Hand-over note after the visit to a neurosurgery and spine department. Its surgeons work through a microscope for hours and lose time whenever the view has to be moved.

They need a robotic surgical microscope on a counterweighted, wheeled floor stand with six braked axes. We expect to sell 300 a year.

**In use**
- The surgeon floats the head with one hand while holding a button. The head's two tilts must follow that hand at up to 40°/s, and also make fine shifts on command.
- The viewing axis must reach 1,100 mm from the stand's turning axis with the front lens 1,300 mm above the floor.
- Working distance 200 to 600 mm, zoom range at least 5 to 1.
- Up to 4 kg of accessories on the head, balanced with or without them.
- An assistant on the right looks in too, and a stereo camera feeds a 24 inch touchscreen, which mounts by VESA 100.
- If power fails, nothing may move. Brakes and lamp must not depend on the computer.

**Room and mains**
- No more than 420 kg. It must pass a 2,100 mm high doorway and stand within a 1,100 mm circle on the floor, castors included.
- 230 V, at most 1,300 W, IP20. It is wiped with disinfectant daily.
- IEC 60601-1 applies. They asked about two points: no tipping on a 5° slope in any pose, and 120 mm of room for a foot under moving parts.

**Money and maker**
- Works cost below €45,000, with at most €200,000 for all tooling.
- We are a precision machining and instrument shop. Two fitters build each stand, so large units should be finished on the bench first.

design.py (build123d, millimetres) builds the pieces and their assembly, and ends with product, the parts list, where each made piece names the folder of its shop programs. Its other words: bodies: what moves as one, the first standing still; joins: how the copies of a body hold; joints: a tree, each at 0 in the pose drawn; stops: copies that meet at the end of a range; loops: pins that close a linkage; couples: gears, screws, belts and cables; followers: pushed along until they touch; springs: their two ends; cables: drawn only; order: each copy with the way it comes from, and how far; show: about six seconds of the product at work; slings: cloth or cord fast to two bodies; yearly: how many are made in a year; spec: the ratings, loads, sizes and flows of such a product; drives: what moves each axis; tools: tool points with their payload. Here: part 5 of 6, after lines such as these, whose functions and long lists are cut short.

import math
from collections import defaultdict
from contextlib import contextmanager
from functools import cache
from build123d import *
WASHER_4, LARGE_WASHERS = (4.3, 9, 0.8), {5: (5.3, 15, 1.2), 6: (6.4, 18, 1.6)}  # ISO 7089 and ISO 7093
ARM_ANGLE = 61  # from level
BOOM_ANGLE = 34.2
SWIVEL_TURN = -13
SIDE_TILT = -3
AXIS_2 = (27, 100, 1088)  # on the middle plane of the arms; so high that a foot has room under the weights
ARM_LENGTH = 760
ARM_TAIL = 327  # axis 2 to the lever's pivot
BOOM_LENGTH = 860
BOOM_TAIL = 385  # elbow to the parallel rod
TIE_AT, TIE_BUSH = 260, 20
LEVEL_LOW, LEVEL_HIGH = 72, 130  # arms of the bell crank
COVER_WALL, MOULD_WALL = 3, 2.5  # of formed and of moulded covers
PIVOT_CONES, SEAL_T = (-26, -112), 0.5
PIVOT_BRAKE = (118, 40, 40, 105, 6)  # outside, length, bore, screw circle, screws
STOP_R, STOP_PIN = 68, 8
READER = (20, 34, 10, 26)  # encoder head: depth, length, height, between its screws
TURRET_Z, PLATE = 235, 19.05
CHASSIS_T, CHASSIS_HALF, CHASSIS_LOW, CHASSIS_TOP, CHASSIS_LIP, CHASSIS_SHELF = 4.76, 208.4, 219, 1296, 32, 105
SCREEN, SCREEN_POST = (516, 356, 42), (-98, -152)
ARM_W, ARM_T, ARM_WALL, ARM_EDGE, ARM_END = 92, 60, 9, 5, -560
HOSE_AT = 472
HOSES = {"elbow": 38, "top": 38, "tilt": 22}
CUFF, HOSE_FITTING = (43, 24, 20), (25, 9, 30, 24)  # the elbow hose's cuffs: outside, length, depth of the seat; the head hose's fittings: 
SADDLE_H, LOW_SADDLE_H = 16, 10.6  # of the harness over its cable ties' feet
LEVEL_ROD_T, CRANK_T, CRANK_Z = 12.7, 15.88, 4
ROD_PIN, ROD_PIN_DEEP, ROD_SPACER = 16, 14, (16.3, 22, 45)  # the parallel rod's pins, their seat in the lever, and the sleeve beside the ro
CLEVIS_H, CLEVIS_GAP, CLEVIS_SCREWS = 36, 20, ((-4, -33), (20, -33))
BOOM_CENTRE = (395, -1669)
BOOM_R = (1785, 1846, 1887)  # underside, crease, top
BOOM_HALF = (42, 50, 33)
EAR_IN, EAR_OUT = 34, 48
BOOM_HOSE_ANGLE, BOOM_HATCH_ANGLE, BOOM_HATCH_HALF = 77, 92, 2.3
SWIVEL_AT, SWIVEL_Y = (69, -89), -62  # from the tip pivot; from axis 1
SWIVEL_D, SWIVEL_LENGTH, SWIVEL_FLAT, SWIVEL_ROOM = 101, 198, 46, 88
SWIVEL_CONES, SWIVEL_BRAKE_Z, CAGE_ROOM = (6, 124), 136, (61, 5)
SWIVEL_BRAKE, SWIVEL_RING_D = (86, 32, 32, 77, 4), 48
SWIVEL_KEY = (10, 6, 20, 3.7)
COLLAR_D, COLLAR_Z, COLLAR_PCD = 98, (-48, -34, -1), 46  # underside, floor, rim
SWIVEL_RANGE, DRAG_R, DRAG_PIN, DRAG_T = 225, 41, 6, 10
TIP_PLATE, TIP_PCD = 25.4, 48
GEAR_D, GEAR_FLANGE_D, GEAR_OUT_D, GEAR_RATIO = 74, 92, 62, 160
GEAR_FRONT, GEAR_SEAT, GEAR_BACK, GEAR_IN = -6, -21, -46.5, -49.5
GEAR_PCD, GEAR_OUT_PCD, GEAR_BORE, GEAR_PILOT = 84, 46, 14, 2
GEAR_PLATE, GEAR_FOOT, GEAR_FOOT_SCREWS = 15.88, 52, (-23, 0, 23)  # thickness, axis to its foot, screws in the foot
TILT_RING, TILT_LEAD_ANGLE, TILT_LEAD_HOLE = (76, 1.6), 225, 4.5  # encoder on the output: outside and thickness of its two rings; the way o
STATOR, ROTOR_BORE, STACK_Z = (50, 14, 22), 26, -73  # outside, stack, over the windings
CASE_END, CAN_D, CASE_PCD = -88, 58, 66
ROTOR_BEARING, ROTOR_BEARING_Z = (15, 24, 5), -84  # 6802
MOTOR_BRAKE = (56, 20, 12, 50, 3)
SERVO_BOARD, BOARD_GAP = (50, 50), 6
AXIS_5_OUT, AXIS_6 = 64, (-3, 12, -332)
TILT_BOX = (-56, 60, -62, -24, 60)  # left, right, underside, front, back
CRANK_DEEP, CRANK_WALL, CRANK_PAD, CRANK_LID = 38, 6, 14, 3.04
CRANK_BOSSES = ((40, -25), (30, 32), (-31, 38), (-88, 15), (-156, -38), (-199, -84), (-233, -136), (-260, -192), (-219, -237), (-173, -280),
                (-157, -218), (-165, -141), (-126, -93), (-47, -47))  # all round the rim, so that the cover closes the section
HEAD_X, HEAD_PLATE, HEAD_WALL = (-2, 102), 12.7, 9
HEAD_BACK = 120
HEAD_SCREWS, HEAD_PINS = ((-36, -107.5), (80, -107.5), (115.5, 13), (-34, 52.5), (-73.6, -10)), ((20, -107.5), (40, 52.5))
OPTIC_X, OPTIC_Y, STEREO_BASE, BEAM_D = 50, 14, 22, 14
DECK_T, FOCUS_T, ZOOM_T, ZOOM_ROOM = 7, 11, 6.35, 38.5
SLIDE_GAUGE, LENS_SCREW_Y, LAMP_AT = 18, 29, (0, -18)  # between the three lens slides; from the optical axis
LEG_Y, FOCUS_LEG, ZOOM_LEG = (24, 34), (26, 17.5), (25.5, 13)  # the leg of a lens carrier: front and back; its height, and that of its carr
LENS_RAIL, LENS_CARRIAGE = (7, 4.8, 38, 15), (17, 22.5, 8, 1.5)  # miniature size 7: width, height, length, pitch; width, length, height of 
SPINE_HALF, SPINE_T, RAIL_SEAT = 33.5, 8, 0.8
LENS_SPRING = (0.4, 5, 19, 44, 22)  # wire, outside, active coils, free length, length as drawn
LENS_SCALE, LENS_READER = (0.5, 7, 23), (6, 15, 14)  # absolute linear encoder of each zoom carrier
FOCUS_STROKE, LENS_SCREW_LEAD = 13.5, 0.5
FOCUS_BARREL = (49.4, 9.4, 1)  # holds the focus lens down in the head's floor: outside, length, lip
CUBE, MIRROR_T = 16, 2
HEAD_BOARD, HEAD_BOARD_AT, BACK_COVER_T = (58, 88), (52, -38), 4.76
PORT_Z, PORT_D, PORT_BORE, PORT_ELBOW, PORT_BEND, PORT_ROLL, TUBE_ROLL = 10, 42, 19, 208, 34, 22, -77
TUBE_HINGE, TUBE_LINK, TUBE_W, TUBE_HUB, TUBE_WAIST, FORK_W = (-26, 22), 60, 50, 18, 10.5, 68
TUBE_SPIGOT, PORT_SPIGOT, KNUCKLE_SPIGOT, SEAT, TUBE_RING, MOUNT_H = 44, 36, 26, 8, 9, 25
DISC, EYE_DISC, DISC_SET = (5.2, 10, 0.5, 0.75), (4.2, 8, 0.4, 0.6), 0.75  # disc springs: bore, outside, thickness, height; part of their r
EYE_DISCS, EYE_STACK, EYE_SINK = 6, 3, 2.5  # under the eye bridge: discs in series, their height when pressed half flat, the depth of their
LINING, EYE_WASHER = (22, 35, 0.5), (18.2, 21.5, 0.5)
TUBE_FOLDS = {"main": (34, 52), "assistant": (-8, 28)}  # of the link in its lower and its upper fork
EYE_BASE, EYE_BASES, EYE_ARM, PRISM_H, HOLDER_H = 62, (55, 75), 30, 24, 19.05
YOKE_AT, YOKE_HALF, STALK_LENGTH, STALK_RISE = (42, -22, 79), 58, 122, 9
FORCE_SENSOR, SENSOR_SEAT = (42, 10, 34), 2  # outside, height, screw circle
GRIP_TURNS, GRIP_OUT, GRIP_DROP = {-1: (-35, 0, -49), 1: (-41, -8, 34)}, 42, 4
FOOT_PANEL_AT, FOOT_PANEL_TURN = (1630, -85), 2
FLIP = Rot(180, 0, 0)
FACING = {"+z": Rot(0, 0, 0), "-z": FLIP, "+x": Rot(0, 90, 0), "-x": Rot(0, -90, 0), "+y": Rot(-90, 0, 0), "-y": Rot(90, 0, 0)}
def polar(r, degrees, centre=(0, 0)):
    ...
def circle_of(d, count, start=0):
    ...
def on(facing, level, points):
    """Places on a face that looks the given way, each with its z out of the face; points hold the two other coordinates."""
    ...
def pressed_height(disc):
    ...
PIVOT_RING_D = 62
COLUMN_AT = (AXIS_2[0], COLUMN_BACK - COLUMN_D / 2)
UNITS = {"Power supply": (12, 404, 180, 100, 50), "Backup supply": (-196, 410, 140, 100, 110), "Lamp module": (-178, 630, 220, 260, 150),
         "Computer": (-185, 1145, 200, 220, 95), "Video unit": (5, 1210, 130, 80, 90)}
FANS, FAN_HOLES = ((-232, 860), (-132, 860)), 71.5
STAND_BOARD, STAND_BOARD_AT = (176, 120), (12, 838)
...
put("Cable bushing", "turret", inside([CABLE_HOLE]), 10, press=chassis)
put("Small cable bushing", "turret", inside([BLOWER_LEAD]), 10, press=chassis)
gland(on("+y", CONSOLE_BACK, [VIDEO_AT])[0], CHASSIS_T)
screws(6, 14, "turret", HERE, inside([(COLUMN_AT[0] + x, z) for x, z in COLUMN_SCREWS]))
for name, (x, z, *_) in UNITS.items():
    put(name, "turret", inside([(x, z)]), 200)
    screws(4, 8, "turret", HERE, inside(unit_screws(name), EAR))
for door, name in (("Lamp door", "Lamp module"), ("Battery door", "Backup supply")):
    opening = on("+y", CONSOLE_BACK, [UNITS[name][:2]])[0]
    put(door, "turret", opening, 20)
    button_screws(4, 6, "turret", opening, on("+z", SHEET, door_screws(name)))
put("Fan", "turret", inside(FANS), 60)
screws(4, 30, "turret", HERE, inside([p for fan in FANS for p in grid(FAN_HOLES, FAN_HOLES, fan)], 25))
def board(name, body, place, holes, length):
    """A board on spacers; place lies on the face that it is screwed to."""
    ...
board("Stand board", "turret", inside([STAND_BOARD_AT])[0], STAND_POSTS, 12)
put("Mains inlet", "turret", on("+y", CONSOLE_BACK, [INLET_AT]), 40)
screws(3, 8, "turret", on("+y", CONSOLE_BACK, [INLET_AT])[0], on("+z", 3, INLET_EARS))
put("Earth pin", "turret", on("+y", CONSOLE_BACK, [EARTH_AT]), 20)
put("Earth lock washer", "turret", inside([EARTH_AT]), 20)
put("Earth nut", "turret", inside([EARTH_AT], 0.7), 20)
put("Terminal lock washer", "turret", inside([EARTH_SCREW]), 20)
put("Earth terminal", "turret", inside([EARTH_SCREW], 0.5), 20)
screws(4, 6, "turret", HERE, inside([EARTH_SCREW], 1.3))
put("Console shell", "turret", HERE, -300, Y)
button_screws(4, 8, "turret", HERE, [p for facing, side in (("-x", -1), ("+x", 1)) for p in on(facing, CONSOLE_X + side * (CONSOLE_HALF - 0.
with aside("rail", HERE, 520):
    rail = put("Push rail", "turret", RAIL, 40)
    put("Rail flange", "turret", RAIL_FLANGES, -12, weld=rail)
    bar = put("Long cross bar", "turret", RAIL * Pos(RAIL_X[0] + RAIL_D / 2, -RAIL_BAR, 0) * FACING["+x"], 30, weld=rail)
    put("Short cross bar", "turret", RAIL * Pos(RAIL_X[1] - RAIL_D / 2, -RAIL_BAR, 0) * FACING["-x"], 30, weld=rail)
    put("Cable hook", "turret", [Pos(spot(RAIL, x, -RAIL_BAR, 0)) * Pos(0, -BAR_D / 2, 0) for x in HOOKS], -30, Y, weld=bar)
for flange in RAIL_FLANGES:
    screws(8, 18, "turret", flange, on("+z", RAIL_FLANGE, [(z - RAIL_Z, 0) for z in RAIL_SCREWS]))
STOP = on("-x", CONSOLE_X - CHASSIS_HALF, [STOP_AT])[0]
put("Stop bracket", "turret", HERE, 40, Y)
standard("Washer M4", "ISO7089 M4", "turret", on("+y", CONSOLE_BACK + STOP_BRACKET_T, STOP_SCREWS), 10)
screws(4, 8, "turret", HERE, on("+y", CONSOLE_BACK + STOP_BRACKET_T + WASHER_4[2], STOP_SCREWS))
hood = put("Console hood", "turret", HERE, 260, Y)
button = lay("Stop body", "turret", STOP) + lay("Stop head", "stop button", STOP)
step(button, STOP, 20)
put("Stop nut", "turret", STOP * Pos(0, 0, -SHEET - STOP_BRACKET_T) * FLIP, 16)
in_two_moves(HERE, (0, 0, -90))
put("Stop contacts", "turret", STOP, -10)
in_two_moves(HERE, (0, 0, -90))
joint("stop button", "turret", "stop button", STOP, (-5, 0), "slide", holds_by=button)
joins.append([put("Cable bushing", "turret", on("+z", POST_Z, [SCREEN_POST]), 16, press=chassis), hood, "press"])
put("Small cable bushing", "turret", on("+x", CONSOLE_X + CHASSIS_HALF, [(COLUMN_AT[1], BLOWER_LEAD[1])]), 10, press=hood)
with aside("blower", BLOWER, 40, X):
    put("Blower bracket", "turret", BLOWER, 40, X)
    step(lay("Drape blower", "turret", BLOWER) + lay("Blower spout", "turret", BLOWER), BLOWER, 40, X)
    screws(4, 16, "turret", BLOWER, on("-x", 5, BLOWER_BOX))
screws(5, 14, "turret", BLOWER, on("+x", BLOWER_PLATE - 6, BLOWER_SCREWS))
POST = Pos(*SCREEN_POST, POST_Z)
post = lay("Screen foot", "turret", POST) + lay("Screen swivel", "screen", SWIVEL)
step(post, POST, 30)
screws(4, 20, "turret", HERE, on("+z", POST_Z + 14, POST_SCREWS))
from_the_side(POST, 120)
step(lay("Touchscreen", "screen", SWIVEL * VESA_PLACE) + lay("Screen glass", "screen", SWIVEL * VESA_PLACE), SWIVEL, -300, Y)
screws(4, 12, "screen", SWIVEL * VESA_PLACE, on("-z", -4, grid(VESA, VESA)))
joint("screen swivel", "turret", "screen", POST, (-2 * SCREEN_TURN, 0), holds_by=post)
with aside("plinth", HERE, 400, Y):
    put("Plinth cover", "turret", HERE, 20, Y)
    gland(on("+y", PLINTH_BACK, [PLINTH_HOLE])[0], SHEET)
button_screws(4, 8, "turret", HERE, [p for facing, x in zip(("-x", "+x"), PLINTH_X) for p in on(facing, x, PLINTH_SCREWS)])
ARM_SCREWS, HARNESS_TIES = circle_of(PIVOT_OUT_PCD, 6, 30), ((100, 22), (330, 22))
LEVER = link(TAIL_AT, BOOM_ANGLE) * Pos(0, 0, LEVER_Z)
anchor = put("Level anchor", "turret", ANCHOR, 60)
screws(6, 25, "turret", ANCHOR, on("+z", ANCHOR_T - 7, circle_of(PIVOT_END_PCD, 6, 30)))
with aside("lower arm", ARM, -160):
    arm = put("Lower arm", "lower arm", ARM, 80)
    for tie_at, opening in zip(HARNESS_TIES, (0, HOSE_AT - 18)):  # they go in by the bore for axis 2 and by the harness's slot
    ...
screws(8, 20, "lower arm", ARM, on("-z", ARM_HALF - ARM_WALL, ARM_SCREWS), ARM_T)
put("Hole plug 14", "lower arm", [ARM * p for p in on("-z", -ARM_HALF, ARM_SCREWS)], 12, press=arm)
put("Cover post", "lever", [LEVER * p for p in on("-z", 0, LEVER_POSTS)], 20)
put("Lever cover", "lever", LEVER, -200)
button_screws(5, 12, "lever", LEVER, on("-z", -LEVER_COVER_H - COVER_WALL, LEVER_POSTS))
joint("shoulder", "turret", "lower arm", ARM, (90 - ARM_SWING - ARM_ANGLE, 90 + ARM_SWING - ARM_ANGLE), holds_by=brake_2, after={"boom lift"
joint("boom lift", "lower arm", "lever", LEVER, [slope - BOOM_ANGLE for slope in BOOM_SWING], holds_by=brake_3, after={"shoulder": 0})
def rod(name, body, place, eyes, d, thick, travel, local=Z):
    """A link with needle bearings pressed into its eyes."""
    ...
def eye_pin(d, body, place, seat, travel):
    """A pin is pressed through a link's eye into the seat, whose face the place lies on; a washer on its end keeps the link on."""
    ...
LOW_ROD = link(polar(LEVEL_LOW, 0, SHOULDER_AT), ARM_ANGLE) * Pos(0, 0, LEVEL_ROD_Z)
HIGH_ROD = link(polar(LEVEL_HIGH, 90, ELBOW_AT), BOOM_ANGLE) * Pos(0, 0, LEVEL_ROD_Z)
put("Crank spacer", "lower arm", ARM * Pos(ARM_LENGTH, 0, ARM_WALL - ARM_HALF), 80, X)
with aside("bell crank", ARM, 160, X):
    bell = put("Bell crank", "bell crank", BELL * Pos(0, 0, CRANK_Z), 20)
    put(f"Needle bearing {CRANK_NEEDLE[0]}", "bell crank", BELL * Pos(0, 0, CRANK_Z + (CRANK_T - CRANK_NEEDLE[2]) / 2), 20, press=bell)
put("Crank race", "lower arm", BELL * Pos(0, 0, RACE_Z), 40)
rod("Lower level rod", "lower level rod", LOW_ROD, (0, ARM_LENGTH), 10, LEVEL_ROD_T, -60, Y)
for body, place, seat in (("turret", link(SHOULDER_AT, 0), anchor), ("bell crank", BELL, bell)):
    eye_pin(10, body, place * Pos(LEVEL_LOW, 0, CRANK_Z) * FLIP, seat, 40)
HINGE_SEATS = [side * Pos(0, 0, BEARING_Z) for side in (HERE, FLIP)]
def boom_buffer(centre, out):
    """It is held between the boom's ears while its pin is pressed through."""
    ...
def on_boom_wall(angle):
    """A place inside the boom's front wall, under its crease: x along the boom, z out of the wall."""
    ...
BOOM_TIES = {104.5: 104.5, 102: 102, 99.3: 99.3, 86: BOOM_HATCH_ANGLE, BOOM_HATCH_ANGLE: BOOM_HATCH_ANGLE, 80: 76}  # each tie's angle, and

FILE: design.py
with aside("boom", BOOM, 260, Y):
    boom = put("Boom", "boom", BOOM, 100)
    for angle, opening in BOOM_TIES.items():
        way_in = [on_boom_wall(angle), *(on_boom_wall(a) * Pos(0, 0, 32) for a in dict.fromkeys((angle, opening))), on_boom(BOOM_R[0] - 100, opening) * Pos(-10, 0, 0)]
        put("Low cable tie", "boom", BOOM * way_in[0], 20, glue=boom)
        benches[-1][-1] = {"put": benches[-1][-1]["put"], "path": [way(BOOM, (*(b.position - a.position),)) for a, b in zip(way_in, way_in[1:])]}
    buffers = [boom_buffer(BOOM_STOPS[0], (0, -1, 0))]
put("Elbow sleeve", "lower arm", BELL * Pos(0, 0, RACE_Z + CRANK_RACE), 40)
put("Elbow spacer", "lower arm", BOOM * FLIP * Pos(0, 0, ARM_HALF), 40)
for seat in HINGE_SEATS:
    bearing("Hinge outer ring", "Hinge inner ring", "boom", "lower arm", BOOM * seat, 20, boom)
put("Elbow pin", "lower arm", BOOM, 120)
put("Hinge locknut", "lower arm", BOOM * FLIP * Pos(0, 0, EAR_OUT), 20)
buffers.append(boom_buffer(BOOM_STOPS[1], X))
joint("elbow", "lower arm", "boom", BOOM)
rod("Upper level rod", "upper level rod", HIGH_ROD, (0, BOOM_LENGTH), 10, LEVEL_ROD_T, 20, X)
benches[-1][-1]["turn"] = {"at": spot(BOOM, *BOOM_CENTRE, 0), "axis": way(BOOM), "angle": -32}
eye_pin(10, "bell crank", BELL * Pos(0, LEVEL_HIGH, CRANK_Z) * FLIP, bell, 75)
REAR = link(polar(-BOOM_TAIL, BOOM_ANGLE, TAIL_AT), ARM_ANGLE)
ROD = REAR * Pos(0, 0, ROD_Z)
rod("Parallel rod", "parallel rod", ROD, (0, ROD_LENGTH), ROD_PIN, PLATE, -160, X)
CLEVIS = LEVER * Pos(-BOOM_TAIL, 0, PLATE)
dowels(ROD_PIN, 45, "lever", CLEVIS * Pos(0, 0, -ROD_PIN_DEEP), lever)
put("Rod clevis", "lever", CLEVIS, 40)
screws(8, 40, "lever", CLEVIS, on("+z", CLEVIS_H - 9, CLEVIS_SCREWS))
put("Rod spacer", "boom", ROD * Pos(ROD_LENGTH, 0, PLATE + 0.3), -120, way(Rot(0, 0, BOOM_ANGLE - ARM_ANGLE), Y))
dowels(ROD_PIN, 100, "boom", BOOM * Pos(-BOOM_TAIL, 0, 50) * FLIP, boom, 110)  # through both of the boom's ears
put("Large washer 5", "boom", [BOOM * p for p in TAIL_KEEPERS], 10)
button_screws(5, 12, "boom", BOOM, deeper(TAIL_KEEPERS, -LARGE_WASHERS[5][2]))
tie_post = put("Tie post", "parallel rod", ROD * Pos(ARM_TAIL + TIE_AT, 0, PLATE), 30)
TIE = link(polar(-BOOM_TAIL, BOOM_ANGLE, polar(TIE_AT, ARM_ANGLE, SHOULDER_AT)), BOOM_ANGLE)
tie = rod("Tie link", "tie link", TIE * Pos(0, 0, TIE_Z), (0, BOOM_TAIL), 12, PLATE, 30)
for x, body, seat in ((0, "parallel rod", tie_post), (BOOM_TAIL, "lower arm", tie_bush)):
    eye_pin(12, body, TIE * Pos(x, 0, ARM_HALF), seat, 45)
    put("Tie cap", "tie link", TIE * Pos(x, 0, TIE_Z + PLATE), 20, glue=tie)
joint("bell crank pivot", "lower arm", "bell crank", BELL)
joint("lower level rod foot", "turret", "lower level rod", LOW_ROD)
joint("upper level rod foot", "bell crank", "upper level rod", HIGH_ROD)
joint("tip pivot", "boom", "tip", TIP)
joint("parallel rod foot", "lever", "parallel rod", ROD)
joint("tie link pivot", "lower arm", "tie link", TIE * Pos(BOOM_TAIL, 0, TIE_Z))
loop("lower level rod", "bell crank", LOW_ROD * Pos(ARM_LENGTH, 0, 0))
loop("upper level rod", "tip", HIGH_ROD * Pos(BOOM_LENGTH, 0, 0))
loop("parallel rod", "boom", ROD * Pos(ROD_LENGTH, 0, 0))
loop("tie link", "parallel rod", TIE * Pos(0, 0, TIE_Z))

# ---- Tip and axis 4
FOUR = Pos(TIP_AT[0] + SWIVEL_AT[0], SWIVEL_Y, TIP_AT[1] + SWIVEL_AT[1])
SPINDLE = FOUR * Rot(0, 0, SWIVEL_TURN)
tip_lever = put("Tip lever", "tip", TIP * Pos(0, 0, CRANK_Z), 160, X)
for seat in HINGE_SEATS:
    bearing("Hinge outer ring", "Hinge inner ring", "boom", "tip", TIP * seat, 20, boom)
with aside("axis 4", TIP, 130):
    shell = put("Swivel housing", "tip", FOUR, 100)
    lower, upper = Pos(0, 0, SWIVEL_CUPS[0]) * FLIP, Pos(0, 0, SWIVEL_CUPS[1])
    cones = [bearing("Swivel cup", "Swivel cone", "tip", "swivel", FOUR * seat, 120, shell) for seat in (lower, upper)]
    put("Swivel seal", "swivel", SPINDLE * lower, 20)
    fixed_pin = dowels(DRAG_PIN, 20, "tip", FOUR * Pos(-DRAG_R, 0, 14) * FLIP, shell)
    with aside("drag ring", FOUR, -30):
        drag_ring = put("Drag ring", "drag ring", FOUR * Pos(0, 0, DRAG_Z + 0.1), 20)
        drag_pin = dowels(DRAG_PIN, 20, "drag ring", FOUR * Pos(DRAG_R, 0, -0.5) * FLIP, drag_ring)
    with aside("swivel shaft", FOUR, -230):
        spindle = put("Swivel shaft", "swivel", SPINDLE * Rot(0, 0, 180), 20)
        driver = dowels(DRAG_PIN, 30, "swivel", SPINDLE * on("-x", -15, [(0, DRIVER_Z)])[0], spindle)
    joins.extend([cone, spindle, "press"] for cone in cones)
    put("Swivel seal", "swivel", SPINDLE * upper, 100)
    put("Swivel locknut", "swivel", SPINDLE * Pos(0, 0, SWIVEL_CONES[1] + SEAL_T), 100)
    seat = Pos(0, 0, SWIVEL_BRAKE_Z)
    brake = braked_end("Swivel", SWIVEL_BRAKE, SWIVEL_KEY, SWIVEL_RING_D, FOUR * seat, SPINDLE * Rot(0, 0, 180) * seat, "tip", "swivel", spindle, 40)
    put("Swivel cap", "tip", FOUR * Pos(0, 0, SWIVEL_LENGTH), 20)
    set_screws(4, 6, "tip", FOUR, deeper(CAP_SCREWS, SWIVEL_D / 2 - (SWIVEL_ROOM / 2 - 0.05) - 6))
    bracket = put("Tip bracket", "tip", TIP, -20)
    screws(6, 25, "tip", TIP, on("-z", TIP_BACK + 10.4, TIP_SCREWS))
    dowels(6, 20, "tip", [TIP * p for p in on("-z", TIP_BACK + TIP_PIN_DEEP, TIP_PINS)], bracket)
    tip_shaft = put("Tip shaft", "tip", TIP, -20)
    screws(6, 20, "tip", TIP, on("-z", TIP_BACK - TIP_FLANGE, circle_of(TIP_PCD, 4, 45)))
joins.append([dowels(CROSS_PIN, 40, "tip", TIP * on("+x", -20, [(0, CRANK_Z + CRANK_T / 2)])[0], tip_lever, 160), tip_shaft, "press"])
put("Hinge locknut", "tip", TIP * FLIP * Pos(0, 0, EAR_OUT), 20)  # it preloads both bearings against the boom's shoulders, and doesn't touch the lever
eye_pin(10, "tip", TIP * Pos(0, LEVEL_HIGH, CRANK_Z) * FLIP, tip_lever, 75)
dowels(STOP_PIN, 90, "boom", BOOM * Pos(*TIP_STOP_AT, 45) * FLIP, boom, 100)
ends("boom lift", [(bell, buffer) for buffer in buffers])
put("Tip cover", "tip", TIP, -150, X)
button_screws(4, 10, "tip", TIP, on("-x", TIP_LEFT - MOULD_WALL, TIP_COVER_SCREWS))
joint("swivel", "tip", "swivel", FOUR, (-SWIVEL_RANGE - SWIVEL_TURN, SWIVEL_RANGE - SWIVEL_TURN), holds_by=brake)
joint("drag ring", "tip", "drag ring", FOUR, (-DRAG_SWING, DRAG_SWING))
ends("drag ring", [(drag_ring, fixed_pin)] * 2)
followers = [{"joint": "drag ring", "between": [drag_pin, driver], "pushed": True}]

put("Elbow cap", "boom", [BOOM * side * Pos(0, 0, EAR_OUT) for side in (HERE, FLIP)], 20, glue=boom)
put("Tip cap", "boom", TIP * FLIP * Pos(0, 0, EAR_OUT), 20, glue=boom)
put("Boom end cap", "boom", BOOM * END_CAP_PLACE, 30, glue=boom)
put("Boom hatch", "boom", BOOM, -20, Y)
button_screws(4, 8, "boom", BOOM, deeper(HATCH_SCREWS, -2))
put(f"Hole plug {ACCESS_D}", "boom", [BOOM * p for p in on("-z", -BOOM_HALF[1], BOOM_ACCESS)], 12, press=boom)
hose_inlet = put("Hose inlet", "boom", BOOM, 20)
screws(4, 14, "boom", BOOM, on("+z", EAR_OUT + 3, INLET_SCREWS), 38)
hose_outlet = put("Hose outlet", "lower arm", ARM * OUTLET_PLACE, 20)
screws(4, 12, "lower arm", ARM * OUTLET_PLACE, on("+z", 4, OUTLET_SCREWS))
for body, mouth, seat in (("boom", BOOM * INLET_MOUTH, hose_inlet), ("lower arm", ARM * OUTLET_PLACE * OUTLET_MOUTH, hose_outlet)):
    put("Hose cuff", body, mouth * Pos(0, 0, -CUFF[2]), 40, glue=seat)


# ---- Axes 5 and 6
def tilt_drive(name, fixed, turning, place, turn):
    """A drive goes through its gear plate from the output's side."""
    rotor = f"{name} rotor"
    with aside(f"{name} drive", place, 130):
        gear = lay("Gear housing", fixed, place) + lay("Gear output", turning, place * Rot(0, 0, turn)) + lay("Wave generator", rotor, place * Pos(0, 0, GEAR_IN))
        step(gear, place, 20)
        shaft = put("Rotor shaft", rotor, place, -30, press=gear[2])
        magnets = put("Rotor", rotor, place * Pos(0, 0, STACK_Z), -50, glue=shaft)
        with aside(f"{name} motor", place, -70):
            case = put("Motor case", fixed, place, 20)
            inner = bearing("Rotor outer ring", "Rotor inner ring", fixed, rotor, place * Pos(0, 0, ROTOR_BEARING_Z), 45, case)
            stator = put("Stator", fixed, place * Pos(0, 0, STACK_Z), 40, glue=case)
        screws(3, 16, fixed, place, on("-z", GEAR_BACK - CASE_FLANGE, circle_of(CASE_PCD, 4)))
        back = place * Pos(0, 0, CASE_END) * FLIP
        brake = lay("Motor brake", fixed, back) + lay("Motor armature", rotor, back)
        step(brake, back, 30)
        joins.extend(([inner, shaft, "press"], [brake[1], shaft, "glue"]))
        put("Encoder magnet", rotor, place * Pos(0, 0, SHAFT_END + 3) * FLIP, 8, glue=shaft)
        board("Servo board", fixed, back * Pos(0, 0, MOTOR_BRAKE[1]), SERVO_HOLES, 32)
    screws(3, 20, fixed, place, on("+z", GEAR_FRONT - GEAR_SINK, GEAR_SCREWS))
    encoder = lay("Tilt encoder reader", fixed, place * Pos(0, 0, GEAR_FRONT)) + lay("Tilt encoder ring", turning, place * Pos(0, 0, GEAR_FRONT + TILT_RING[1] + 0.4))
    step(encoder, place, 12)
    joins.extend([ring, seat, "glue"] for ring, seat in zip(encoder, gear))
    joint(rotor, fixed, rotor, place)
    couples.append({"follows": rotor, "drive": name, "ratio": -GEAR_RATIO, "between": [gear[2], gear[1]], "unit": True})
    # While a release key is held, the motor follows the hand's force on the grips; 45 degrees a second are 1200 rpm at the rotor
    drives.append({"joint": name, "by": [stator, magnets], "rated": 50, "peak": 63, "speed": 45, "brake": True})


FIVE = SPINDLE * Pos(0, 0, COLLAR_Z[0] - GEAR_FOOT)
DRIVE_5 = FIVE * Pos(0, AXIS_5_OUT, 0) * FACING["+y"] * Rot(0, 0, 180)
TILTED = FIVE * Rot(0, SIDE_TILT, 0)
with aside("collar", FOUR, -50):
    put("Swivel collar", "swivel", SPINDLE, 20)
    put("Gear plate", "swivel", DRIVE_5, -20, Y)
    screws(5, 16, "swivel", SPINDLE, on("+z", COLLAR_Z[1] - 6, COLLAR_SCREWS))
screws(6, 18, "swivel", SPINDLE, on("-z", COLLAR_Z[0] + 6.5, circle_of(COLLAR_PCD, 4, 45)))
tilt_drive("side tilt", "swivel", "crank", DRIVE_5, SIDE_TILT)
with aside("tilt housing", FIVE, -200, Y):
    put("Tilt cover back", "swivel", FIVE * on("-y", TILT_BOX[4], [(0, 0)])[0], -10, glue=put("Tilt cover", "swivel", FIVE, -20, Y))
button_screws(4, 20, "swivel", FIVE, [BOX_SCREW * Pos(0, 0, 0.15)])
joint("side tilt", "swivel", "crank", DRIVE_5, (-45 - SIDE_TILT, 45 - SIDE_TILT))
CRANK = TILTED * Pos(0, CRANK_FRONT, 0) * FACING["-y"]
crank = put("Cranked arm", "crank", CRANK, -30)
put("Cable tie", "crank", [CRANK * Pos((a + b) / 2) * Pos(0, 0, -CRANK_WALL - 1) * Rot(0, 0, math.degrees(math.atan2((b - a).Y, (b - a).X))) * FLIP
                           for a, b in zip(map(Vector, CRANK_WAY[2:-1]), map(Vector, CRANK_WAY[3:]))], 40, glue=crank)
screws(5, 20, "crank", CRANK, on("-z", 1 - CRANK_PAD, circle_of(GEAR_OUT_PCD, 6)))
put("Crank ear", "crank", CRANK, 20)
HEAD = TILTED * Pos(AXIS_6)
DRIVE_6 = HEAD * FACING["+x"]
put("Gear plate", "crank", DRIVE_6, -20, Y)
screws(5, 20, "crank", CRANK, on("-z", 1 - CRANK_PAD, CRANK_FOOT))
tilt_drive("head tilt", "crank", "head", DRIVE_6, 90)
put("Gear drum", "crank", DRIVE_6, -130)
screws(3, 8, "crank", DRIVE_6, on("-z", GEAR_PLATE_BACK - 3, DRUM_SCREWS))
with aside("motor cover", CRANK, 110):
    cover = put("Motor cover", "crank", CRANK * MOTOR_COVER_PLACE, 20, X)
    put("Threaded insert", "crank", [CRANK * p for p in on("+z", MOTOR_COVER_FLOOR, MOTOR_COVER_SCREWS)], 6, press=cover)
    in_two_moves(CRANK, (110, 0, 0))
screws(4, 12, "crank", CRANK, on("-z", -CRANK_WALL - 1, MOTOR_COVER_SCREWS))
tapping_screws(16, "crank", CRANK, on("-z", -CRANK_WALL - 1, EAR_SCREWS))
with aside("crank cover", CRANK, -30):
    put("Crank cover", "crank", CRANK * Pos(0, 0, -CRANK_DEEP - CRANK_LID), -20)
    put("Hose fitting", "crank", CRANK * on("-z", -CRANK_DEEP - CRANK_LID, CRANK_HOSES[1:])[0], 14)
    put("Fitting nut", "crank", CRANK * Pos(*CRANK_HOSES[1], -CRANK_DEEP), 14)
screws(4, 12, "crank", CRANK, on("-z", -CRANK_DEEP - CRANK_LID, CRANK_BOSSES))
joint("head tilt", "crank", "head", DRIVE_6, (-30, 130))

# ---- Head
put("Head side plate", "head", HEAD, 20, X)
screws(5, 14, "head", HEAD, on("+x", HEAD_IN[0] - 4.7, circle_of(GEAR_OUT_PCD, 6)))
put("Hose fitting", "head", HEAD * on("-x", HEAD_X[0], [HEAD_HOSE])[0], 14)
OPTICS = HEAD * Pos(OPTIC_X, OPTIC_Y, 0)
ZOOM_SET, FOCUS_SET = zoom_lifts(1), 10  # off their seats; the focus lens is raised out of the floor, as it goes into the head
LENS_SCREWS = {"Focus": DECK_TOP - HEAD_FLOOR - 0.5, "Zoom": DECK_TOP - ZOOM_FLOOR - 0.5}
CARRIERS = {"focus": Pos(0, 0, HEAD_FLOOR + FOCUS_SET), "zoom": Pos(0, 0, ZOOM_FLOOR + ZOOM_SET[0]), "compensator": Pos(0, 0, DECKS[1] - ZOOM_SET[1]) * Rot(0, 180, 0)}

def lens_slide(body, name, lens, lenses, x, leg, travel, set_at, stroke):
    """A carrier is screwed to its carriage, and goes onto the rail with its lenses in it."""
    place = OPTICS * CARRIERS[body]
    face = place * carriage_face(x, leg)
    with aside(f"{body} carrier", OPTICS, travel):
        holder = put(name, body, place, 20)
        put(lens, body, [place * Pos(point) for point in lenses], 40, glue=holder)
        put("Lens carriage", body, face * Pos(0, 0, -LENS_CARRIAGE[2]), -10)
        screws(2, 12, body, face, on("+z", LEG_Y[1] - LEG_Y[0], LENS_CARRIAGE_HOLES))
        if x:
            put("Lens scale", body, place * Pos(x - (LENS_CARRIAGE[0] + LENS_SCALE[0]) / 2, LENS_SCREW_Y, (leg[0] - LENS_SCALE[2]) / 2), -10, X, glue=holder)
    joint(body, "head", body, place * Pos(x, LEG_Y[1], leg[1]), (-set_at, stroke - set_at), "slide")
    return holder


def lens_drive(body, kind, holder, floor):
    """The spring stands round the screw, and presses the nut up against one flank of the thread in every pose of the head."""
    motor, seat = (OPTICS * Pos(SLIDES[body], LENS_SCREW_Y, z) for z in (DECK_TOP, floor))
    nut = seat * Pos(0, 0, LENS_SPRING[-1])
    springs.append({"copy": put("Lens spring", "head", seat, DECK_TOP - floor + 2), "from": ["head", spot(seat, 0, 0, 0)], "to": [body, spot(nut, 0, 0, 0)]})
    unit = lay("Lens stepper", "head", motor) + lay(f"{kind} screw", f"{body} screw", motor) + lay("Lens nut", body, nut)
    step(unit, motor, LENS_SCREWS[kind] + 5)
    joins.append([unit[2], holder, "press"])
    screws(2, 6, "head", motor, on("+z", 1.5, stepper_holes((0, 0))))
    joint(f"{body} screw", "head", f"{body} screw", motor)
    couples.append({"follows": f"{body} screw", "drive": body, "ratio": -360 / LENS_SCREW_LEAD * way(CARRIERS[body])[2], "between": unit[1:], "unit": True})
    drives.append({"joint": body, "by": unit[:2], "rated": 15, "peak": 20, "speed": 8})


def optics_deck(name, z, seats, travel, local):
    """A deck comes with its lenses, and with its dowel for the housing."""
    with aside(name.lower(), OPTICS, travel, local):
        deck = put(name, "head", OPTICS * Pos(0, 0, z), 20)
        put("Zoom lens", "head", [OPTICS * place for place in deeper(seats, DECK_SEAT)], 12, glue=deck)
        dowels(3, 12, "head", OPTICS * on("+x", DECK_RIGHT - 6, [(DECK_PIN, z + DECK_T / 2)])[0], deck)
    return deck


with aside("head", HEAD, 110, X):
    housing = put("Head housing", "head", HEAD, 20, X)
    dowels(4, 16, "head", [HEAD * p for p in on("-x", HEAD_IN[0] + 10, HEAD_PINS)], housing)
    with aside("optics", HEAD, -110, X):
        spine = put("Optics spine", "head", OPTICS, 20, Y)
        put("Lens rail", "head", [OPTICS * rail for rail in LENS_RAILS], 10)
        screws(2, 8, "head", OPTICS, [place for rail in LENS_RAILS for place in around(rail, LENS_RAIL_HOLES, LENS_RAIL[1] - 2.3)])
        decks = [optics_deck("Lower deck", DECKS[0], on("+z", ZOOM_FLOOR, EYES), -30, Y)]
        dowels(3, 12, "head", [OPTICS * p for p in on("+y", SPINE_Y[0] - 6, LOW_DECK_PINS)], decks[0], 16)
        screws(3, 16, "head", OPTICS, on("+y", SPINE_Y[1], LOW_DECK_SCREWS))
        put("Illuminator", "head", OPTICS * Pos(*LAMP_AT, ZOOM_FLOOR), 20)
        screws(3, 8, "head", OPTICS, on("+z", ZOOM_FLOOR + 3, LAMP_SCREWS))
        focus = lens_slide("focus", "Focus carrier", "Focus lens", [(0, 0, FOCUS_BARREL[2] - FOCUS_BARREL[1])], 0, FOCUS_LEG, -45, FOCUS_SET, FOCUS_STROKE)
        zoom, compensator = (lens_slide(body, "Zoom carrier", "Variator lens", [(*eye, LENS_LIP) for eye in EYES], SLIDES["zoom"], ZOOM_LEG, 45, set_at, ZOOM_STROKE)
                             for body, set_at in zip(("zoom", "compensator"), ZOOM_SET))
        for reader in on("-y", SPINE_Y[0], [(side * READER_X, ZOOM_MIDDLE) for side in (-1, 1)]):
            put("Lens reader", "head", OPTICS * reader, 30, Y)
            screws(2, 12, "head", OPTICS * reader, on("-z", -SPINE_T, READER_HOLES))
        dowels(3, 12, "head", around(OPTICS, TOP_DECK_PINS, DECKS[1] - 6), spine)
        decks.append(optics_deck("Optics deck", DECKS[1], on("-z", DECKS[1], EYES), 20, Z))
        screws(3, 12, "head", OPTICS, on("+z", DECK_TOP, TOP_DECK_SCREWS))
        for drive in zip(SLIDES, ("Focus", "Zoom", "Zoom"), (focus, zoom, compensator), (HEAD_FLOOR, ZOOM_FLOOR, ZOOM_FLOOR)):
            lens_drive(*drive)
        mirrors = put("Mirror bracket", "head", OPTICS, 20)
        screws(3, 18, "head", OPTICS, on("+z", CUBE_SEAT, LAMP_SCREWS))
        cubes = put("Splitter cube", "head", around(OPTICS, EYES, CUBE_SEAT), 30, Y, glue=mirrors)
        for eye, cube in zip(EYES, cubes):  # the upper left one has no port, and evens out light and glass
            put("Splitter cube", "head", OPTICS * Pos(*eye, CUBE_SEAT + CUBE), 30, Y, glue=cube)
        put("Head mirror", "head", [OPTICS * ROOF_MIRROR, OPTICS * FLOOR_MIRROR], 50, X, glue=mirrors)
    put("Stereo camera", "head", HEAD * Pos(HEAD_IN[1], *CAMERA_AT), -100, X)
    screws(3, 12, "head", HEAD, on("+x", HEAD_X[1] - 4, [(OPTIC_Y + y, z + DECK_T / 2) for y in DECK_SCREWS for z in DECKS] + CAMERA_SCREWS))
button_screws(4, 20, "head", HEAD, on("-x", HEAD_X[0], HEAD_SCREWS))
from_the_side(DRIVE_6, 100)
ends("focus", [(focus, housing), (focus, decks[0])])
ends("zoom", [(zoom, deck) for deck in decks])
ends("compensator", [(compensator, deck) for deck in decks[::-1]])
OBJECTIVE = OPTICS * Pos(0, 0, HEAD_LOW) * FLIP
with aside("objective", OBJECTIVE, 20):
    objective = put("Objective ring", "head", OBJECTIVE, 20)
    put("Front lens", "head", OBJECTIVE * Pos(0, 0, 9) * FLIP, 12, glue=objective)
screws(3, 16, "head", OBJECTIVE, on("+z", 10, [(x, -y) for x, y in OBJECTIVE_SCREWS]))
put("Tube clamp", "head", OBJECTIVE * OBJECTIVE_CLAMP * Pos(0, 0, 0.5), 20)
for name, (centre, _) in KNOBS.items():
    place = HEAD * on("+x", HEAD_X[1], [centre])[0]
    step(lay("Knob encoder", "head", place) + lay(name, name.lower(), place), place, 20)
    joint(name.lower(), "head", name.lower(), place)
put("Focus sensor", "head", HEAD * on("+x", HEAD_X[1], [SENSOR_AT])[0], 20)
put("Sensor plug", "head", HEAD * on("+x", HEAD_X[1], [SOCKET_AT])[0], 20)
FRONT = HEAD * FRONT_PLACE
front = put("Head front", "head", FRONT, 20)
screws(3, 10, "head", FRONT, on("+z", 4, FRONT_SCREWS))
put("Head shield", "head", FRONT, 20, glue=front)


slings = []


def fork_hinge(name, end, fold, frame, body, link, lining):
    """A fork goes onto the link's end from the side; the mirror's carrier is passed in through the hub, and the cheek closes it."""
    linked, mirror, hinge = f"{name} link", f"{name} {end} mirror", frame * HINGE * Rot(fold, 0, 0)
    pivot = frame * Pos(0, *CARRIER_PIVOT) * Rot(mirror_tilt(fold), 0, 0)
    with aside(f"{name} {end} fork", frame, 70, X):
        fork = put("Tube fork", body, frame, 20, X)
        put("Fork mirror", body, frame * FORK_MIRROR_PLACE, -50, X, glue=fork)
        dowels(3, 12, body, [frame * p for p in on("-x", FORK_IN[0] + 7, CHEEK_PINS)], fork)
    discs = frame * on("+x", FORK_W / 2 - FORK_SINK, [TUBE_HINGE])[0]
    for k in range(2):  # nested, they draw the link's lining against the fork with 650 N
        put("Disc spring", linked, discs * Pos(0, 0, k * DISC[2]), 10)
    put("Hinge screw", linked, discs * Pos(0, 0, DISC[2] + pressed_height(DISC)), 20)
    with aside(mirror, frame, -2, X):
        holder = put("Mirror carrier", mirror, pivot, 20)
        put("Hinge mirror", mirror, pivot * CARRIER_MIRROR, 10, glue=holder)
    centred = [round(v, 3) for v in hinge.position - (pivot * CARRIER_MIRROR * Pos(0, 0, -MIRROR_T / 2)).position]
    benches[-1][-1] = {"put": [f"@{mirror}"], "path": [way(frame, (-1.5, 0, 0)), centred, way(frame, (-50, 0, 0))]}
    with aside(f"{name} {end} cheek", frame, -50, X):
        cheek = put("Fork cheek", body, frame, 20, X)
        dowels(4, 40, body, frame * on("+x", JOURNAL_END - 10, [CARRIER_PIVOT])[0], cheek, 14)
        spring = put(f"{name.title()} {end} mirror spring", body, pivot, 40, X)
    tips = [[holder, spot(pivot * leg, 0, 0, SPRING_HOLE[1])] for holder, leg in zip((body, mirror), spring_legs(fold))]
    springs.append({"copy": spring, "from": tips[0], "to": tips[1]})
    screws(3, 12, body, frame, on("-x", 3.5 - FORK_W / 2, CHEEK_SCREWS))
    bellows = put(f"{name.title()} {end} bellows", body, frame, 30, way(Rot(fold / 2 - 25, 0, 0)), glue=fork)
    joins.append([bellows, link, "glue"])
    slings.append([bellows, body, linked])
    joint(f"{name} {end} fold", *((body, linked) if end == "lower" else (linked, body)), hinge, (LEAST_FOLD - fold, MOST_FOLD - fold), local=X if end == "lower" else (-1, 0, 0), holds_by=[lining, fork])
    ends(f"{name} {end} fold", [(link, fork)] * 2)
    joint(mirror, body, mirror, pivot, local=X)
    loops.append({"between": [mirror, linked], "type": "slot", "at": spot(hinge, CARRIER_EAR[0] + 1, *LINK_PIN), "axis": way(frame, X), "along": way(pivot)})
    return fork


def oculars(name, top, fork):
    """Both oculars on the upper fork, under their bridge."""
    body, sides = f"{name} top", []
    for hand, side, channel in zip(("Left", "Right"), (-1, 1), EYES):
        eye, place = f"{name} {hand.lower()} ocular", top * Pos(*channel, EYE_WASHER[2]) * Rot(0, 0, -side * EYE_TURN)
        handed = lambda points: [(side * x, y) for x, y in points]
        washer = put("Ocular washer", body, top * Pos(*channel, 0), 10)
        prisms = put(f"{hand} prism housing", eye, place, 20)
        put(f"{hand} eye prism", eye, place * Pos(0, 0, PRISM_FLOOR), 25, glue=prisms)
        holder = put(f"{hand} eyepiece holder", eye, place * Pos(0, 0, PRISM_H), 20)
        screws(3, 20, eye, place, on("+z", PRISM_H + HOLDER_H - 4, handed(EYE_SCREWS)))
        dowels(4, 16, eye, place * Pos(0, 0, PRISM_H + 0.5), holder)
        for k in range(EYE_DISCS):
            put("Small disc spring", eye, place * Pos(0, 0, PRISM_H + HOLDER_LOW - EYE_SINK + (k + k % 2) * EYE_DISC_H) * (FLIP if k % 2 else HERE), -10 if k % 2 else 10)
        joint(eye, body, eye, place, [turn - EYE_TURN for turn in EYE_TURNS], local=(0, 0, -side), holds_by=[washer, prisms])
        sides.append((eye, holder, place * Pos(*EYE_AT, PRISM_H + HOLDER_H), place * Pos(*EYE_AT, PRISM_H + HOLDER_H / 2) * Rot(0, 0, side * EYE_TURN)))
    bridge = put("Eye bridge", body, top, 50)
    screws(4, 45, body, top, on("+z", BRIDGE_Z + BRIDGE_T - 2, BRIDGE_SCREW))
    for eye, holder, seat, _ in sides:
        put("Eyepiece", eye, seat, 25)
        ends(eye, [(holder, bridge)] * 2)
    (left, *_, left_lock), (right, *_, right_lock) = sides
    set_screws(4, 10, left, left_lock, on("-x", -15 - 10, [(0, 0)]))
    put("Eyepiece knob", right, right_lock * on("+x", EYE_KNOB, [(0, 0)])[0], 20)


def tube(name, body, place, ring):
    """A folding binocular tube, whose ring lies on the place; gives the ring."""
    (low_fold, high_fold), linked = TUBE_FOLDS[name], f"{name} link"
    low = place * Pos(0, 0, TUBE_RING)
    middle = low * HINGE * Rot(low_fold, 0, 0)
    high = middle * LINK_ENDS[1] * Rot(-high_fold, 0, 0) * HINGE.inverse()
    with aside(f"{name} tube", place, 30):
        link = put("Tube link", linked, middle, 20)
        dowels(4, 6, linked, [middle * end * on("+x", CARRIER_EAR[0] + 0.2, [LINK_PIN])[0] for end in LINK_ENDS], link, 10)
        linings = put("Friction lining", linked, [middle * end * on("+x", TUBE_W / 2, [(0, 0)])[0] for end in LINK_ENDS], 10, glue=link)
        fork = fork_hinge(name, "lower", low_fold, low, body, link, linings[0])
        put("Tube lens", body, around(low, EYES), -12, glue=fork)
        foot = put(ring, body, place, -20)
        screws(4, 16, body, place, on("-z", -1, TUBE_SCREWS))
        if name == "assistant":
            for turn in (0, 180):
                put("Pupil prism", body, place * Rot(0, 0, turn) * Pos(0, 0, -SEAT), -12, glue=foot)
        oculars(name, high * FLIP, fork_hinge(name, "upper", high_fold, high, f"{name} top", link, linings[1]))
    return foot


def cone_screws(length, body, face, d, angles, slack=0.0):
    put(f"Cone screw M4x{length}", body, deeper(cone_points(face, d, angles), -slack), 16)


def dovetail_clamp(length, body, face, d, angles, slack=0.0):
    """Two screws and a thumb screw hold a dovetail; on a swivel the two are set with slack, and only keep it caught. Gives the thumb screw."""
    cone_screws(length, body, face, d, angles[1:], slack)
    return put("Tube clamp", body, cone_points(face, d, angles)[0] * Pos(0, 0, CLAMP_STUD), 20)


MOUNT = HEAD * MOUNT_PLACE
mount = put("Tube mount", "head", MOUNT, 20)
screws(4, 20, "head", MOUNT, on("+z", 12, MOUNT_SCREWS))
dowels(3, 12, "head", MOUNT * Pos(*TUBE_PIN, MOUNT_FLOOR - 8), mount)
tube("main", "head", MOUNT * Pos(0, 0, MOUNT_H), "Tube ring")
dovetail_clamp(10, "head", MOUNT * Pos(0, 0, MOUNT_H), TUBE_SPIGOT, CLAMP_ANGLES)
PORT = HEAD * PORT_PLACE
PORT_SEAT = PORT * Pos(0, 0, PORT_FLANGE[1])
PIPE = PORT_SEAT * Pos(0, 0, TUBE_RING)
KNUCKLE = PORT * Pos(0, 0, PORT_ELBOW - HEAD_X[1]) * Rot(0, 0, 180 - PORT_ROLL)
STUB = KNUCKLE * KNUCKLE_OUT
STUB_SEAT = STUB * Pos(0, 0, PORT_STUB)
put("Port flange", "head", PORT, 20)
screws(3, 16, "head", PORT, on("+z", PORT_FLANGE[1] - 5, PORT_SCREWS))
with aside("port tube", PORT, 30):
    pipe = put("Port tube", "port", PIPE, 20)
    for name, (_, z) in reversed(PORT_OPTICS.items()):
        put(name, "port", PIPE * Pos(0, 0, z), PORT_TUBE + 15 - z, glue=pipe)
    with aside("prism sleeve", PIPE, -40):
        sleeve = put("Prism sleeve", "image ring", PIPE, 20)
        for name, (z, _) in reversed(PORT_OPTICS.items()):
            put(name, "image ring", PIPE * Pos(0, 0, z), -40, glue=sleeve)
        drag = standard("Sleeve O-ring", "ORING {}x{}".format(*SLEEVE_RING), "image ring", PIPE * Pos(0, 0, SLEEVE_RING[2]), -10)
    image_ring = put("Port ring", "image ring", PIPE, -25)
    image_pin = dowels(4, 12, "image ring", PIPE * IMAGE_PIN * Pos(0, 0, -12.2), sleeve)
    joins.append([image_pin, image_ring, "press"])

joint("port swivel", "head", "port", PIPE, holds_by=[dovetail_clamp(10, "head", PORT_SEAT, PORT_SPIGOT, PORT_ANGLES, SWIVEL_SLACK), pipe])
joint("image ring", "port", "image ring", PIPE, (-90, 90), holds_by=[drag, pipe])
ends("image ring", [(image_pin, pipe)] * 2)
with aside("knuckle", PORT, 30):
    knuckle = put("Port knuckle", "port", KNUCKLE, 20)
    post = dowels(6, 20, "port", KNUCKLE * KNUCKLE_MIRROR * FLIP * Pos(0, 0, MIRROR_T), knuckle, 25)
    put("Knuckle mirror", "port", KNUCKLE * KNUCKLE_MIRROR, -40, way(KNUCKLE_MIRROR.inverse()), glue=post)
cone_screws(10, "port", KNUCKLE * KNUCKLE_IN, KNUCKLE_SPIGOT, KNUCKLE_ANGLES)
put("Port stub", "port", STUB, 20)
cone_screws(10, "port", STUB, KNUCKLE_SPIGOT, KNUCKLE_ANGLES)
assistant = tube("assistant", "assistant", STUB_SEAT * Rot(0, 0, TUBE_ROLL), "Assistant ring")
joint("assistant swivel", "port", "assistant", STUB_SEAT, holds_by=[dovetail_clamp(6, "port", STUB_SEAT, TUBE_SPIGOT, CLAMP_ANGLES, SWIVEL_SLACK), assistant])

# ---- Grips, and the head's back cover
YOKE = HEAD * Pos(YOKE_AT)
put("Force sensor", "head", HEAD * FORCE_PLACE, 20)
screws(3, 10, "head", HEAD * FORCE_PLACE, on("+z", FORCE_SENSOR[1] - 6, FORCE_SCREWS))
put("Grip yoke", "head", YOKE, 20)
screws(4, 20, "head", YOKE, on("+z", YOKE_FOOT + YOKE_T, YOKE_SCREWS))
BACK = HEAD * on("-y", HEAD_BACK, [HEAD_BOARD_AT])[0]
with aside("back cover", BACK, -30):
    put("Head back cover", "head", BACK * Pos(0, 0, -BACK_COVER_T), 20)
    board("Head board", "head", BACK, board_holes(HEAD_BOARD), 12)
button_screws(3, 10, "head", HEAD, on("+y", HEAD_BACK + BACK_COVER_T, BACK_SCREWS))
for hand, side in (("Left", -1), ("Right", 1)):
    body, ball = f"{hand.lower()} grip", YOKE * ball_place(side)
    arm_parts = lay(f"{hand} stalk", "head", YOKE) + lay(f"{hand} ball stud", body, ball * FACING["-y"])
    step(arm_parts, YOKE * stalk_root(side), 14)
    grip = ball * Pos(0, -GRIP_OUT, -GRIP_DROP)
    dowels(6, 60, body, grip * on("-z", GRIP_DROP + GRIP_BARREL / 2, [(0, GRIP_PIN_Y)])[0], arm_parts[1], 16)
    left = put("Left grip shell", body, grip, -20, X, glue=arm_parts[1])
    right = put("Right grip shell", body, grip, 20, X, glue=left)
    put("Grip key", body, grip * GRIP_KEYS[0], 14, glue=left)
    put("Grip key", body, [grip * key for key in GRIP_KEYS[1:]], 14, glue=right)
    joint(body, "head", body, ball * FACING["-y"], kind="ball", holds_by=arm_parts)
    joints[-1]["range"] = {move: [-BALL_SWING, BALL_SWING] for move in ("tilt", "lean", "turn")}

# ---- Foot panel
FOOT = Pos(*FOOT_PANEL_AT, 0) * Rot(0, 0, FOOT_PANEL_TURN)
PEDALS = FOOT * Location(PANEL_SLOPE)
panel, *pedals = (lay("Foot panel", "base", FOOT) + lay("Foot rocker", "base", PEDALS) + lay("Foot button", "base", *around(PEDALS, PANEL_BUTTONS))
                  + lay("Foot joystick", "base", PEDALS * Pos(0, 255, -20)))
step([panel, *pedals], FOOT, 100)
joins.extend([cap, panel, "glue"] for cap in pedals)  # the rubber caps are bonded on, which seals the panel

# Supply rails
#   230 V, 6 A: the inlet's fuses and switch feed the power supply and the lamp module; its earth has a screw of its own in the chassis.
#   24 V, 27 A: the power supply feeds the stand board (18.5 A with every load at its peak), and by the backup supply (8 A) computer, screen and video unit.
#   24 V brakes, 6.8 A, and 24 V for each tilt drive, 4.8 A: three rails, each behind its own self-resetting fuse and its own 10 A relay on the stand board.
#   24 V weights, 2 A, and 24 V auxiliary, 1.5 A (controller, head, fans, blower): a self-resetting fuse each, and no relay.
#   5 V, 1 A and 3.3 V: converters on the stand board, the servo boards and the head board (0.65 A there); the three lens steppers (1.5 A at most) have a 2 A converter of their own.
# Stop and release
#   The stop button's contact feeds the coils of all three relays and wakes the weights' drivers: pressed, it cuts every drive and all brakes close, while lamp, camera and fans run on.
#   A grip's release key puts 24 V on a wire of its own, which alone holds the relay of the brakes of axes 1 to 4. The foot joystick closes an enable contact while it is pushed.
#   Either one, through a diode on the stand board, feeds the enable wire that wakes the bridges of both servo boards: letting go stops the arm whatever a controller does.
# Loads
#   Brakes of axes 1 to 3 (1.5 A each, two of them on axis 2) and 4 (0.8 A): a MOSFET each on the stand board; their encoders: its SSI inputs; one lead an axis.
#   Weight steppers (2 A, one at a time) and their end switches: a driver each on the stand board, worked only while the brakes are shut; one lead a slide.
#   Motors (4.4 A peak) and brakes (0.35 A) of axes 5 and 6: each its servo board, which reads the rotor's magnet and the absolute encoder on the output; one lead each with 24 V, CAN and enable.
#   Lens steppers (0.25 A a coil, regulated, 32 microsteps), the zoom's two scales, knobs, force sensor, distance sensor and grip keys (release, and zoom and focus each way; a wire to each): the head board; one lead with 24 V, CAN and release.
#   Fans and drape blower: outputs of the stand board. Camera: its own lead to the video unit. Light: a fibre guide from the lamp module. Foot panel: its lead to the computer, with a pair to the stand board.
cables = []
STAND_PLUGS = {"axis 2": (-62, 53), "axis 3": (-37, 53), "axis 4": (-12, 53), "axis 1": (13, 53), "arm weight": (38, 53), "lever weight": (63, 53), "side tilt": (-62, -53), "head tilt": (-32, -53),
               "head": (-4, -53), "computer": (16, -53), "stop": (30, -53), "blower": (48, -53), "fans": (66, -53), "supply": (-80, 0), "foot": (80, -24)}
SERVO_PLUGS = {"bus": (0, 19), "motor": (0, -19), "brake": (-20.5, -5), "sensors": (21, -2)}
HEAD_PLUGS = {"bus": (0, -39), "zoom": (-19, 30), "focus": (0, 30), "compensator": (19, 30), "knobs": (0, 39.5), "left grip": (-25, -6), "right grip": (-25, -24), "sensor": (25, -28), "force": (25, -15),
              "zoom scale": (-25, 8), "compensator scale": (25, 8)}
PLUG_H = 9


def via(body, place, *points, bend=22):
    """Corners of a cable's way; bend is how far before a corner the cable may start to turn."""
    return [(body, (place * Pos(point)).position, bend) for point in points]


def wide(corners):
    return [(body, point, 200) for body, point, _ in corners]


def cable(d, finish, *corners):
    """A cable from corner to corner, in bends as wide as the runs between them allow."""
    through = [(*corners[0][:2], corners[1][1] - corners[0][1])]
    for k, ((_, before, _), (body, corner, bend), (_, after, _)) in enumerate(zip(corners, corners[1:], corners[2:])):
        a, b = corner - before, after - corner
        back = min(a.length * (0.5 if k else 0.9), b.length * (0.5 if k < len(corners) - 3 else 0.9), bend)
        for point, ahead in ((corner - a.normalized() * back, a), (corner + b.normalized() * back, b)):
            if (point - through[-1][1]).length > 2:
                through.append((body, point, ahead))
    through.append((*corners[-1][:2], corners[-1][1] - corners[-2][1]))
    cables.append({"d": d, "finish": finish, "through": [[body, [round(v, 1) for v in point], [round(v, 3) for v in ahead.normalized()]] for body, point, ahead in through]})


def beside(corners, r, angle):
    """The same way, kept to one side of it."""
    ways = [(b - a).normalized() for (_, a, _), (_, b, _) in zip(corners, corners[1:])]
    side, shifted = Vector(1, 0, 0).cross(ways[0]).normalized().rotate(Axis((0, 0, 0), ways[0]), angle) * r, []
    for (body, point, bend), a, b in zip(corners, ways[:1] + ways, ways + ways[-1:]):
        mitred = side - a * (side.dot(a + b) / a.dot(a + b))
        shifted.append((body, point + mitred, bend))
        side = mitred - b * mitred.dot(b)
    return shifted


def console(*points):
    """Points in the console: x, z, and the height over the chassis."""
    return via("turret", HERE, *((x, INSIDE - out, z) for x, z, out in points))


def unit_port(name, dx, side, out=25):
    """From a unit's top (side 1) or underside (side -1)."""
    x, z, _, high, _ = UNITS[name]
    return console((x + dx, z + side * high / 2, out), (x + dx, z + side * (high / 2 + 24), out))


def stand_plug(name, out=45):
    x, z = (a + b for a, b in zip(STAND_BOARD_AT, STAND_PLUGS[name]))
    return console((x, z, BOARD_GAP + PLUG_H), (x, z, out))


def plug(body, board, centre, out=13):
    return via(body, board, (*centre, PLUG_H), (*centre, PLUG_H + out))


LEAD, WIRE, HOSE = "#3a3b3d rubber", "black rubber", "#4b4c4a rubber"
# ---- In the console
inlet = lambda dx: console((INLET_AT[0] + dx, INLET_AT[1], 29), (INLET_AT[0] + dx, INLET_AT[1], 62 + dx))
cable(6, WIRE, *inlet(-14), *console((-240, 322, 45)), *unit_port("Power supply", -50, -1)[::-1])
cable(6, WIRE, *inlet(-4), *console((-278, 340, 70), (-278, 476, 80)), *unit_port("Lamp module", -40, -1, 80)[::-1])
cable(3, "#9bb030 plastic", *inlet(16), *console((EARTH_SCREW[0] - 11, EARTH_SCREW[1], 50), (EARTH_SCREW[0] - 11, EARTH_SCREW[1], 1.3)))
cable(6, WIRE, *unit_port("Power supply", -20, -1, 35), *unit_port("Backup supply", 40, -1, 35)[::-1])
cable(7, WIRE, *unit_port("Power supply", -64, 1, 35), *console((-52, 775, 40)), *stand_plug("supply")[::-1])
cable(6, WIRE, *unit_port("Backup supply", 50, 1, 88), *console((-56, 484, 88), (-56, 790, 88), (-116, 900, 88)), unit_port("Computer", 69, -1, 88)[0])
cable(4, LEAD, *stand_plug("computer", 70), *console((-130, 900, 70)), unit_port("Computer", 55, -1, 70)[0])
cable(6, LEAD, *console((-85, 1215, 50), (-60, 1215, 50)))
cable(7, WIRE, *unit_port("Computer", 87, 1, INSIDE - SCREEN_POST[1])[:1], *via("screen", POST, (0, 0, SCREEN_UP + 10), bend=8), *via("screen", at["Touchscreen"][0], (0, 0, 0)))
for x, z in FANS:
    cable(3, WIRE, *stand_plug("fans", 55), *console((x, z - 70, 55), (x, z - 70, 15), (x, z - 40, 15)))
cable(3, LEAD, *unit_port("Lamp module", 20, 1, 85), *console((-150, 900, 85)), unit_port("Computer", 35, -1, 85)[0])
cable(9, "#14335c rubber", *console((*VIDEO_AT, -CHASSIS_T - 22), (*VIDEO_AT, 78), (-80, 370, 78), (-80, 490, 78), (96, 540, 78), (96, 1065, 78), (45, 1120, 60)), unit_port("Video unit", 40, -1, 60)[0])
cable(3, WIRE, *stand_plug("blower", 60), *console((BLOWER_LEAD[0], 830, 60), (*BLOWER_LEAD, 60)), *via("turret", HERE, *((x, COLUMN_AT[1], BLOWER_LEAD[1]) for x in (BLOWER_LEAD[0], RAIL_ENDS[1] + BLOWER_PLATE))))
cable(3, WIRE, *stand_plug("stop", 66), *console((BLOWER_LEAD[0] - 3, 830, 66), (BLOWER_LEAD[0] - 3, BLOWER_LEAD[1], 66)), *via("turret", HERE, (BLOWER_LEAD[0] - 3, STOP_AT[0], BLOWER_LEAD[1])),
      *via("turret", STOP, (0, 0, -80), (0, 0, -47)))
# ---- Axes 1 and 2
cable(5, LEAD, *stand_plug("axis 1"), *console((-35, 750, 45), (-35, 500, 16), (-95, 478, 16), (-95, 310, 30), (*CABLE_HOLE, 30)), *via("turret", HERE, (CABLE_HOLE[0], 0, CABLE_HOLE[1]), (0, 0, 300)),
      *via("base", HERE, (0, 0, 42), (85, 0, 42), (85, 0, 80), (PIVOT_BRAKE[0] / 2, 0, 80)))
cable(5, LEAD, *stand_plug("axis 2"), *console((-9, 1071, 40), (-9, 1071, 11)))
cable(3, LEAD, *via("turret", HERE, *((AXIS_2[0], y, AXIS_2[2] - PIVOT_BRAKE[0] / 2 - 1.6) for y in (-75, -160))), *console((-4, 1062, 35), (-4, 1062, 11)))  # from the front brake, by the groove in the column's bore
for pivot, body, brake, seat, ring_d in (("Pivot", "base", PIVOT_BRAKE, 0, PIVOT_RING_D), ("Pivot", "turret", PIVOT_BRAKE, 2, PIVOT_RING_D), ("Pivot", "lever", PIVOT_BRAKE, 3, PIVOT_RING_D),
                                         ("Swivel", "tip", SWIVEL_BRAKE, 0, SWIVEL_RING_D)):
    r = ring_d / 2 + 8
    cable(3, LEAD, *via(body, at[f"{pivot} brake"][seat] * Pos(0, 0, brake[1]), (r, READER[1] / 2, 6), (*polar(r + 4, 62), 6), (*polar(r + 4, 62), 0)))
# ---- The harness: through axis 2, up the lower arm, over the elbow, along the boom, and down through axis 4
OUTLET, IN_ARM = ARM * OUTLET_PLACE * OUTLET_MOUTH, ARM_WALL - ARM_HALF + SADDLE_H
shoulder = console((AXIS_2[0], AXIS_2[2], 70)) + via("lower arm", ARM, (0, 0, IN_ARM))
# Both hoses that cross a wide swing are long enough for all of it, and take up the rest in a bow; the harness is tied at each side, and nothing slides
elbow_hose = (via("lower arm", OUTLET, (0, 0, 2 - CUFF[2]), (0, 0, 33)) + via("lower arm", ARM, (533, -81, 55), (599, -104, 99), (632, -58, 158))
              + via("boom", BOOM * INLET_MOUTH, (0, 0, 66), (0, 0, 2 - CUFF[2])))
top_hose = (via("boom", BOOM * on_boom(BOOM_R[2], BOOM_HOSE_ANGLE), (0, 0, -14), (0, 0, 62)) + via("boom", HERE, (1036, 50, 2479)) + via("tip", FOUR, (-58, 40, 326), (0, 0, 258), (0, 0, SWIVEL_LENGTH + 2)))
tilt_hose = via("swivel", FIVE, (TILT_BOX[1] - 8, *TILT_HOSE), (78, *TILT_HOSE), (76, 110, 10)) + via("crank", CRANK, (45, 0, -85), (*CRANK_HOSES[0], -75), (*CRANK_HOSES[0], 8 - CRANK_DEEP))
head_hose = (via("crank", CRANK, (*CRANK_HOSES[1], -CRANK_DEEP - CRANK_LID - 5), (*CRANK_HOSES[1], -185)) + via("crank", HEAD, (-40, 240, -88), (-66, 160, -88))
             + via("head", HEAD, (-78, *HEAD_HOSE), (HEAD_X[0] - 5, *HEAD_HOSE)))
for name, finish, corners in (("elbow", "#2b2b2c rubber", elbow_hose), ("top", HOSE, top_hose), ("tilt", WIRE, tilt_hose), ("tilt", WIRE, head_hose)):
    cable(HOSES[name], finish, *wide(corners))
in_boom = [on_boom_wall(angle) * Pos(0, 0, LOW_SADDLE_H) for angle in (*sorted(BOOM_TIES, reverse=True), 79)]

harness = (shoulder + via("lower arm", ARM, (44, HARNESS_TIES[0][1], IN_ARM), (HARNESS_TIES[1][0] + 25, HARNESS_TIES[1][1], IN_ARM), (HOSE_AT - 54, 0, IN_ARM), bend=40) + wide(elbow_hose[:-1])
           + via("boom", BOOM * INLET_MOUTH, (0, 0, -41)) + via("boom", BOOM, (*INLET_HOLE, 47), (*INLET_HOLE, 20), (-120, 50, 20), (-112, 93, 31), *(place.position for place in in_boom))
           + via("boom", BOOM * on_boom(1862, BOOM_HOSE_ANGLE), (-16, 0, 0)) + wide(top_hose[1:-1]))
to_swivel = len(harness)
harness += via("swivel", FIVE, (0, 0, 40))
to_tilt = len(harness)
harness += via("swivel", FIVE, (40, *TILT_HOSE)) + wide(tilt_hose[1:-1]) + via("crank", CRANK, *((*p, -CRANK_WALL - 1 - SADDLE_H) for p in (CRANK_HOSES[0], *CRANK_WAY)))
to_crank = len(harness)
harness += via("crank", CRANK, (*CRANK_HOSES[1], -20)) + wide(head_hose[1:-1]) + via("head", HEAD, (34, *HEAD_HOSE))
SERVO_5, SERVO_6 = at["Servo board"]
HEAD_PCB = at["Head board"][0]
cable(6, "#1d3f8a rubber", *unit_port("Lamp module", -20, 1, 120), *console((-198, 1010, 120), (-20, 1010, 120)), *harness, *via("head", HEAD, (88, HEAD_HOSE[0], -64), (88, -10, -62), (OPTIC_X + 10, -10, -62)))
cable(4, LEAD, unit_port("Video unit", 0, -1, 60)[0], *beside(harness, 5.3, 180), *via("head", HEAD, (50, 80, -56), (50, 80, CAMERA_AT[1] - 14)))
cable(4, LEAD, *stand_plug("head", 80), *beside(harness, 5.3, 108), *plug("head", HEAD_PCB, HEAD_PLUGS["bus"], 8)[::-1])
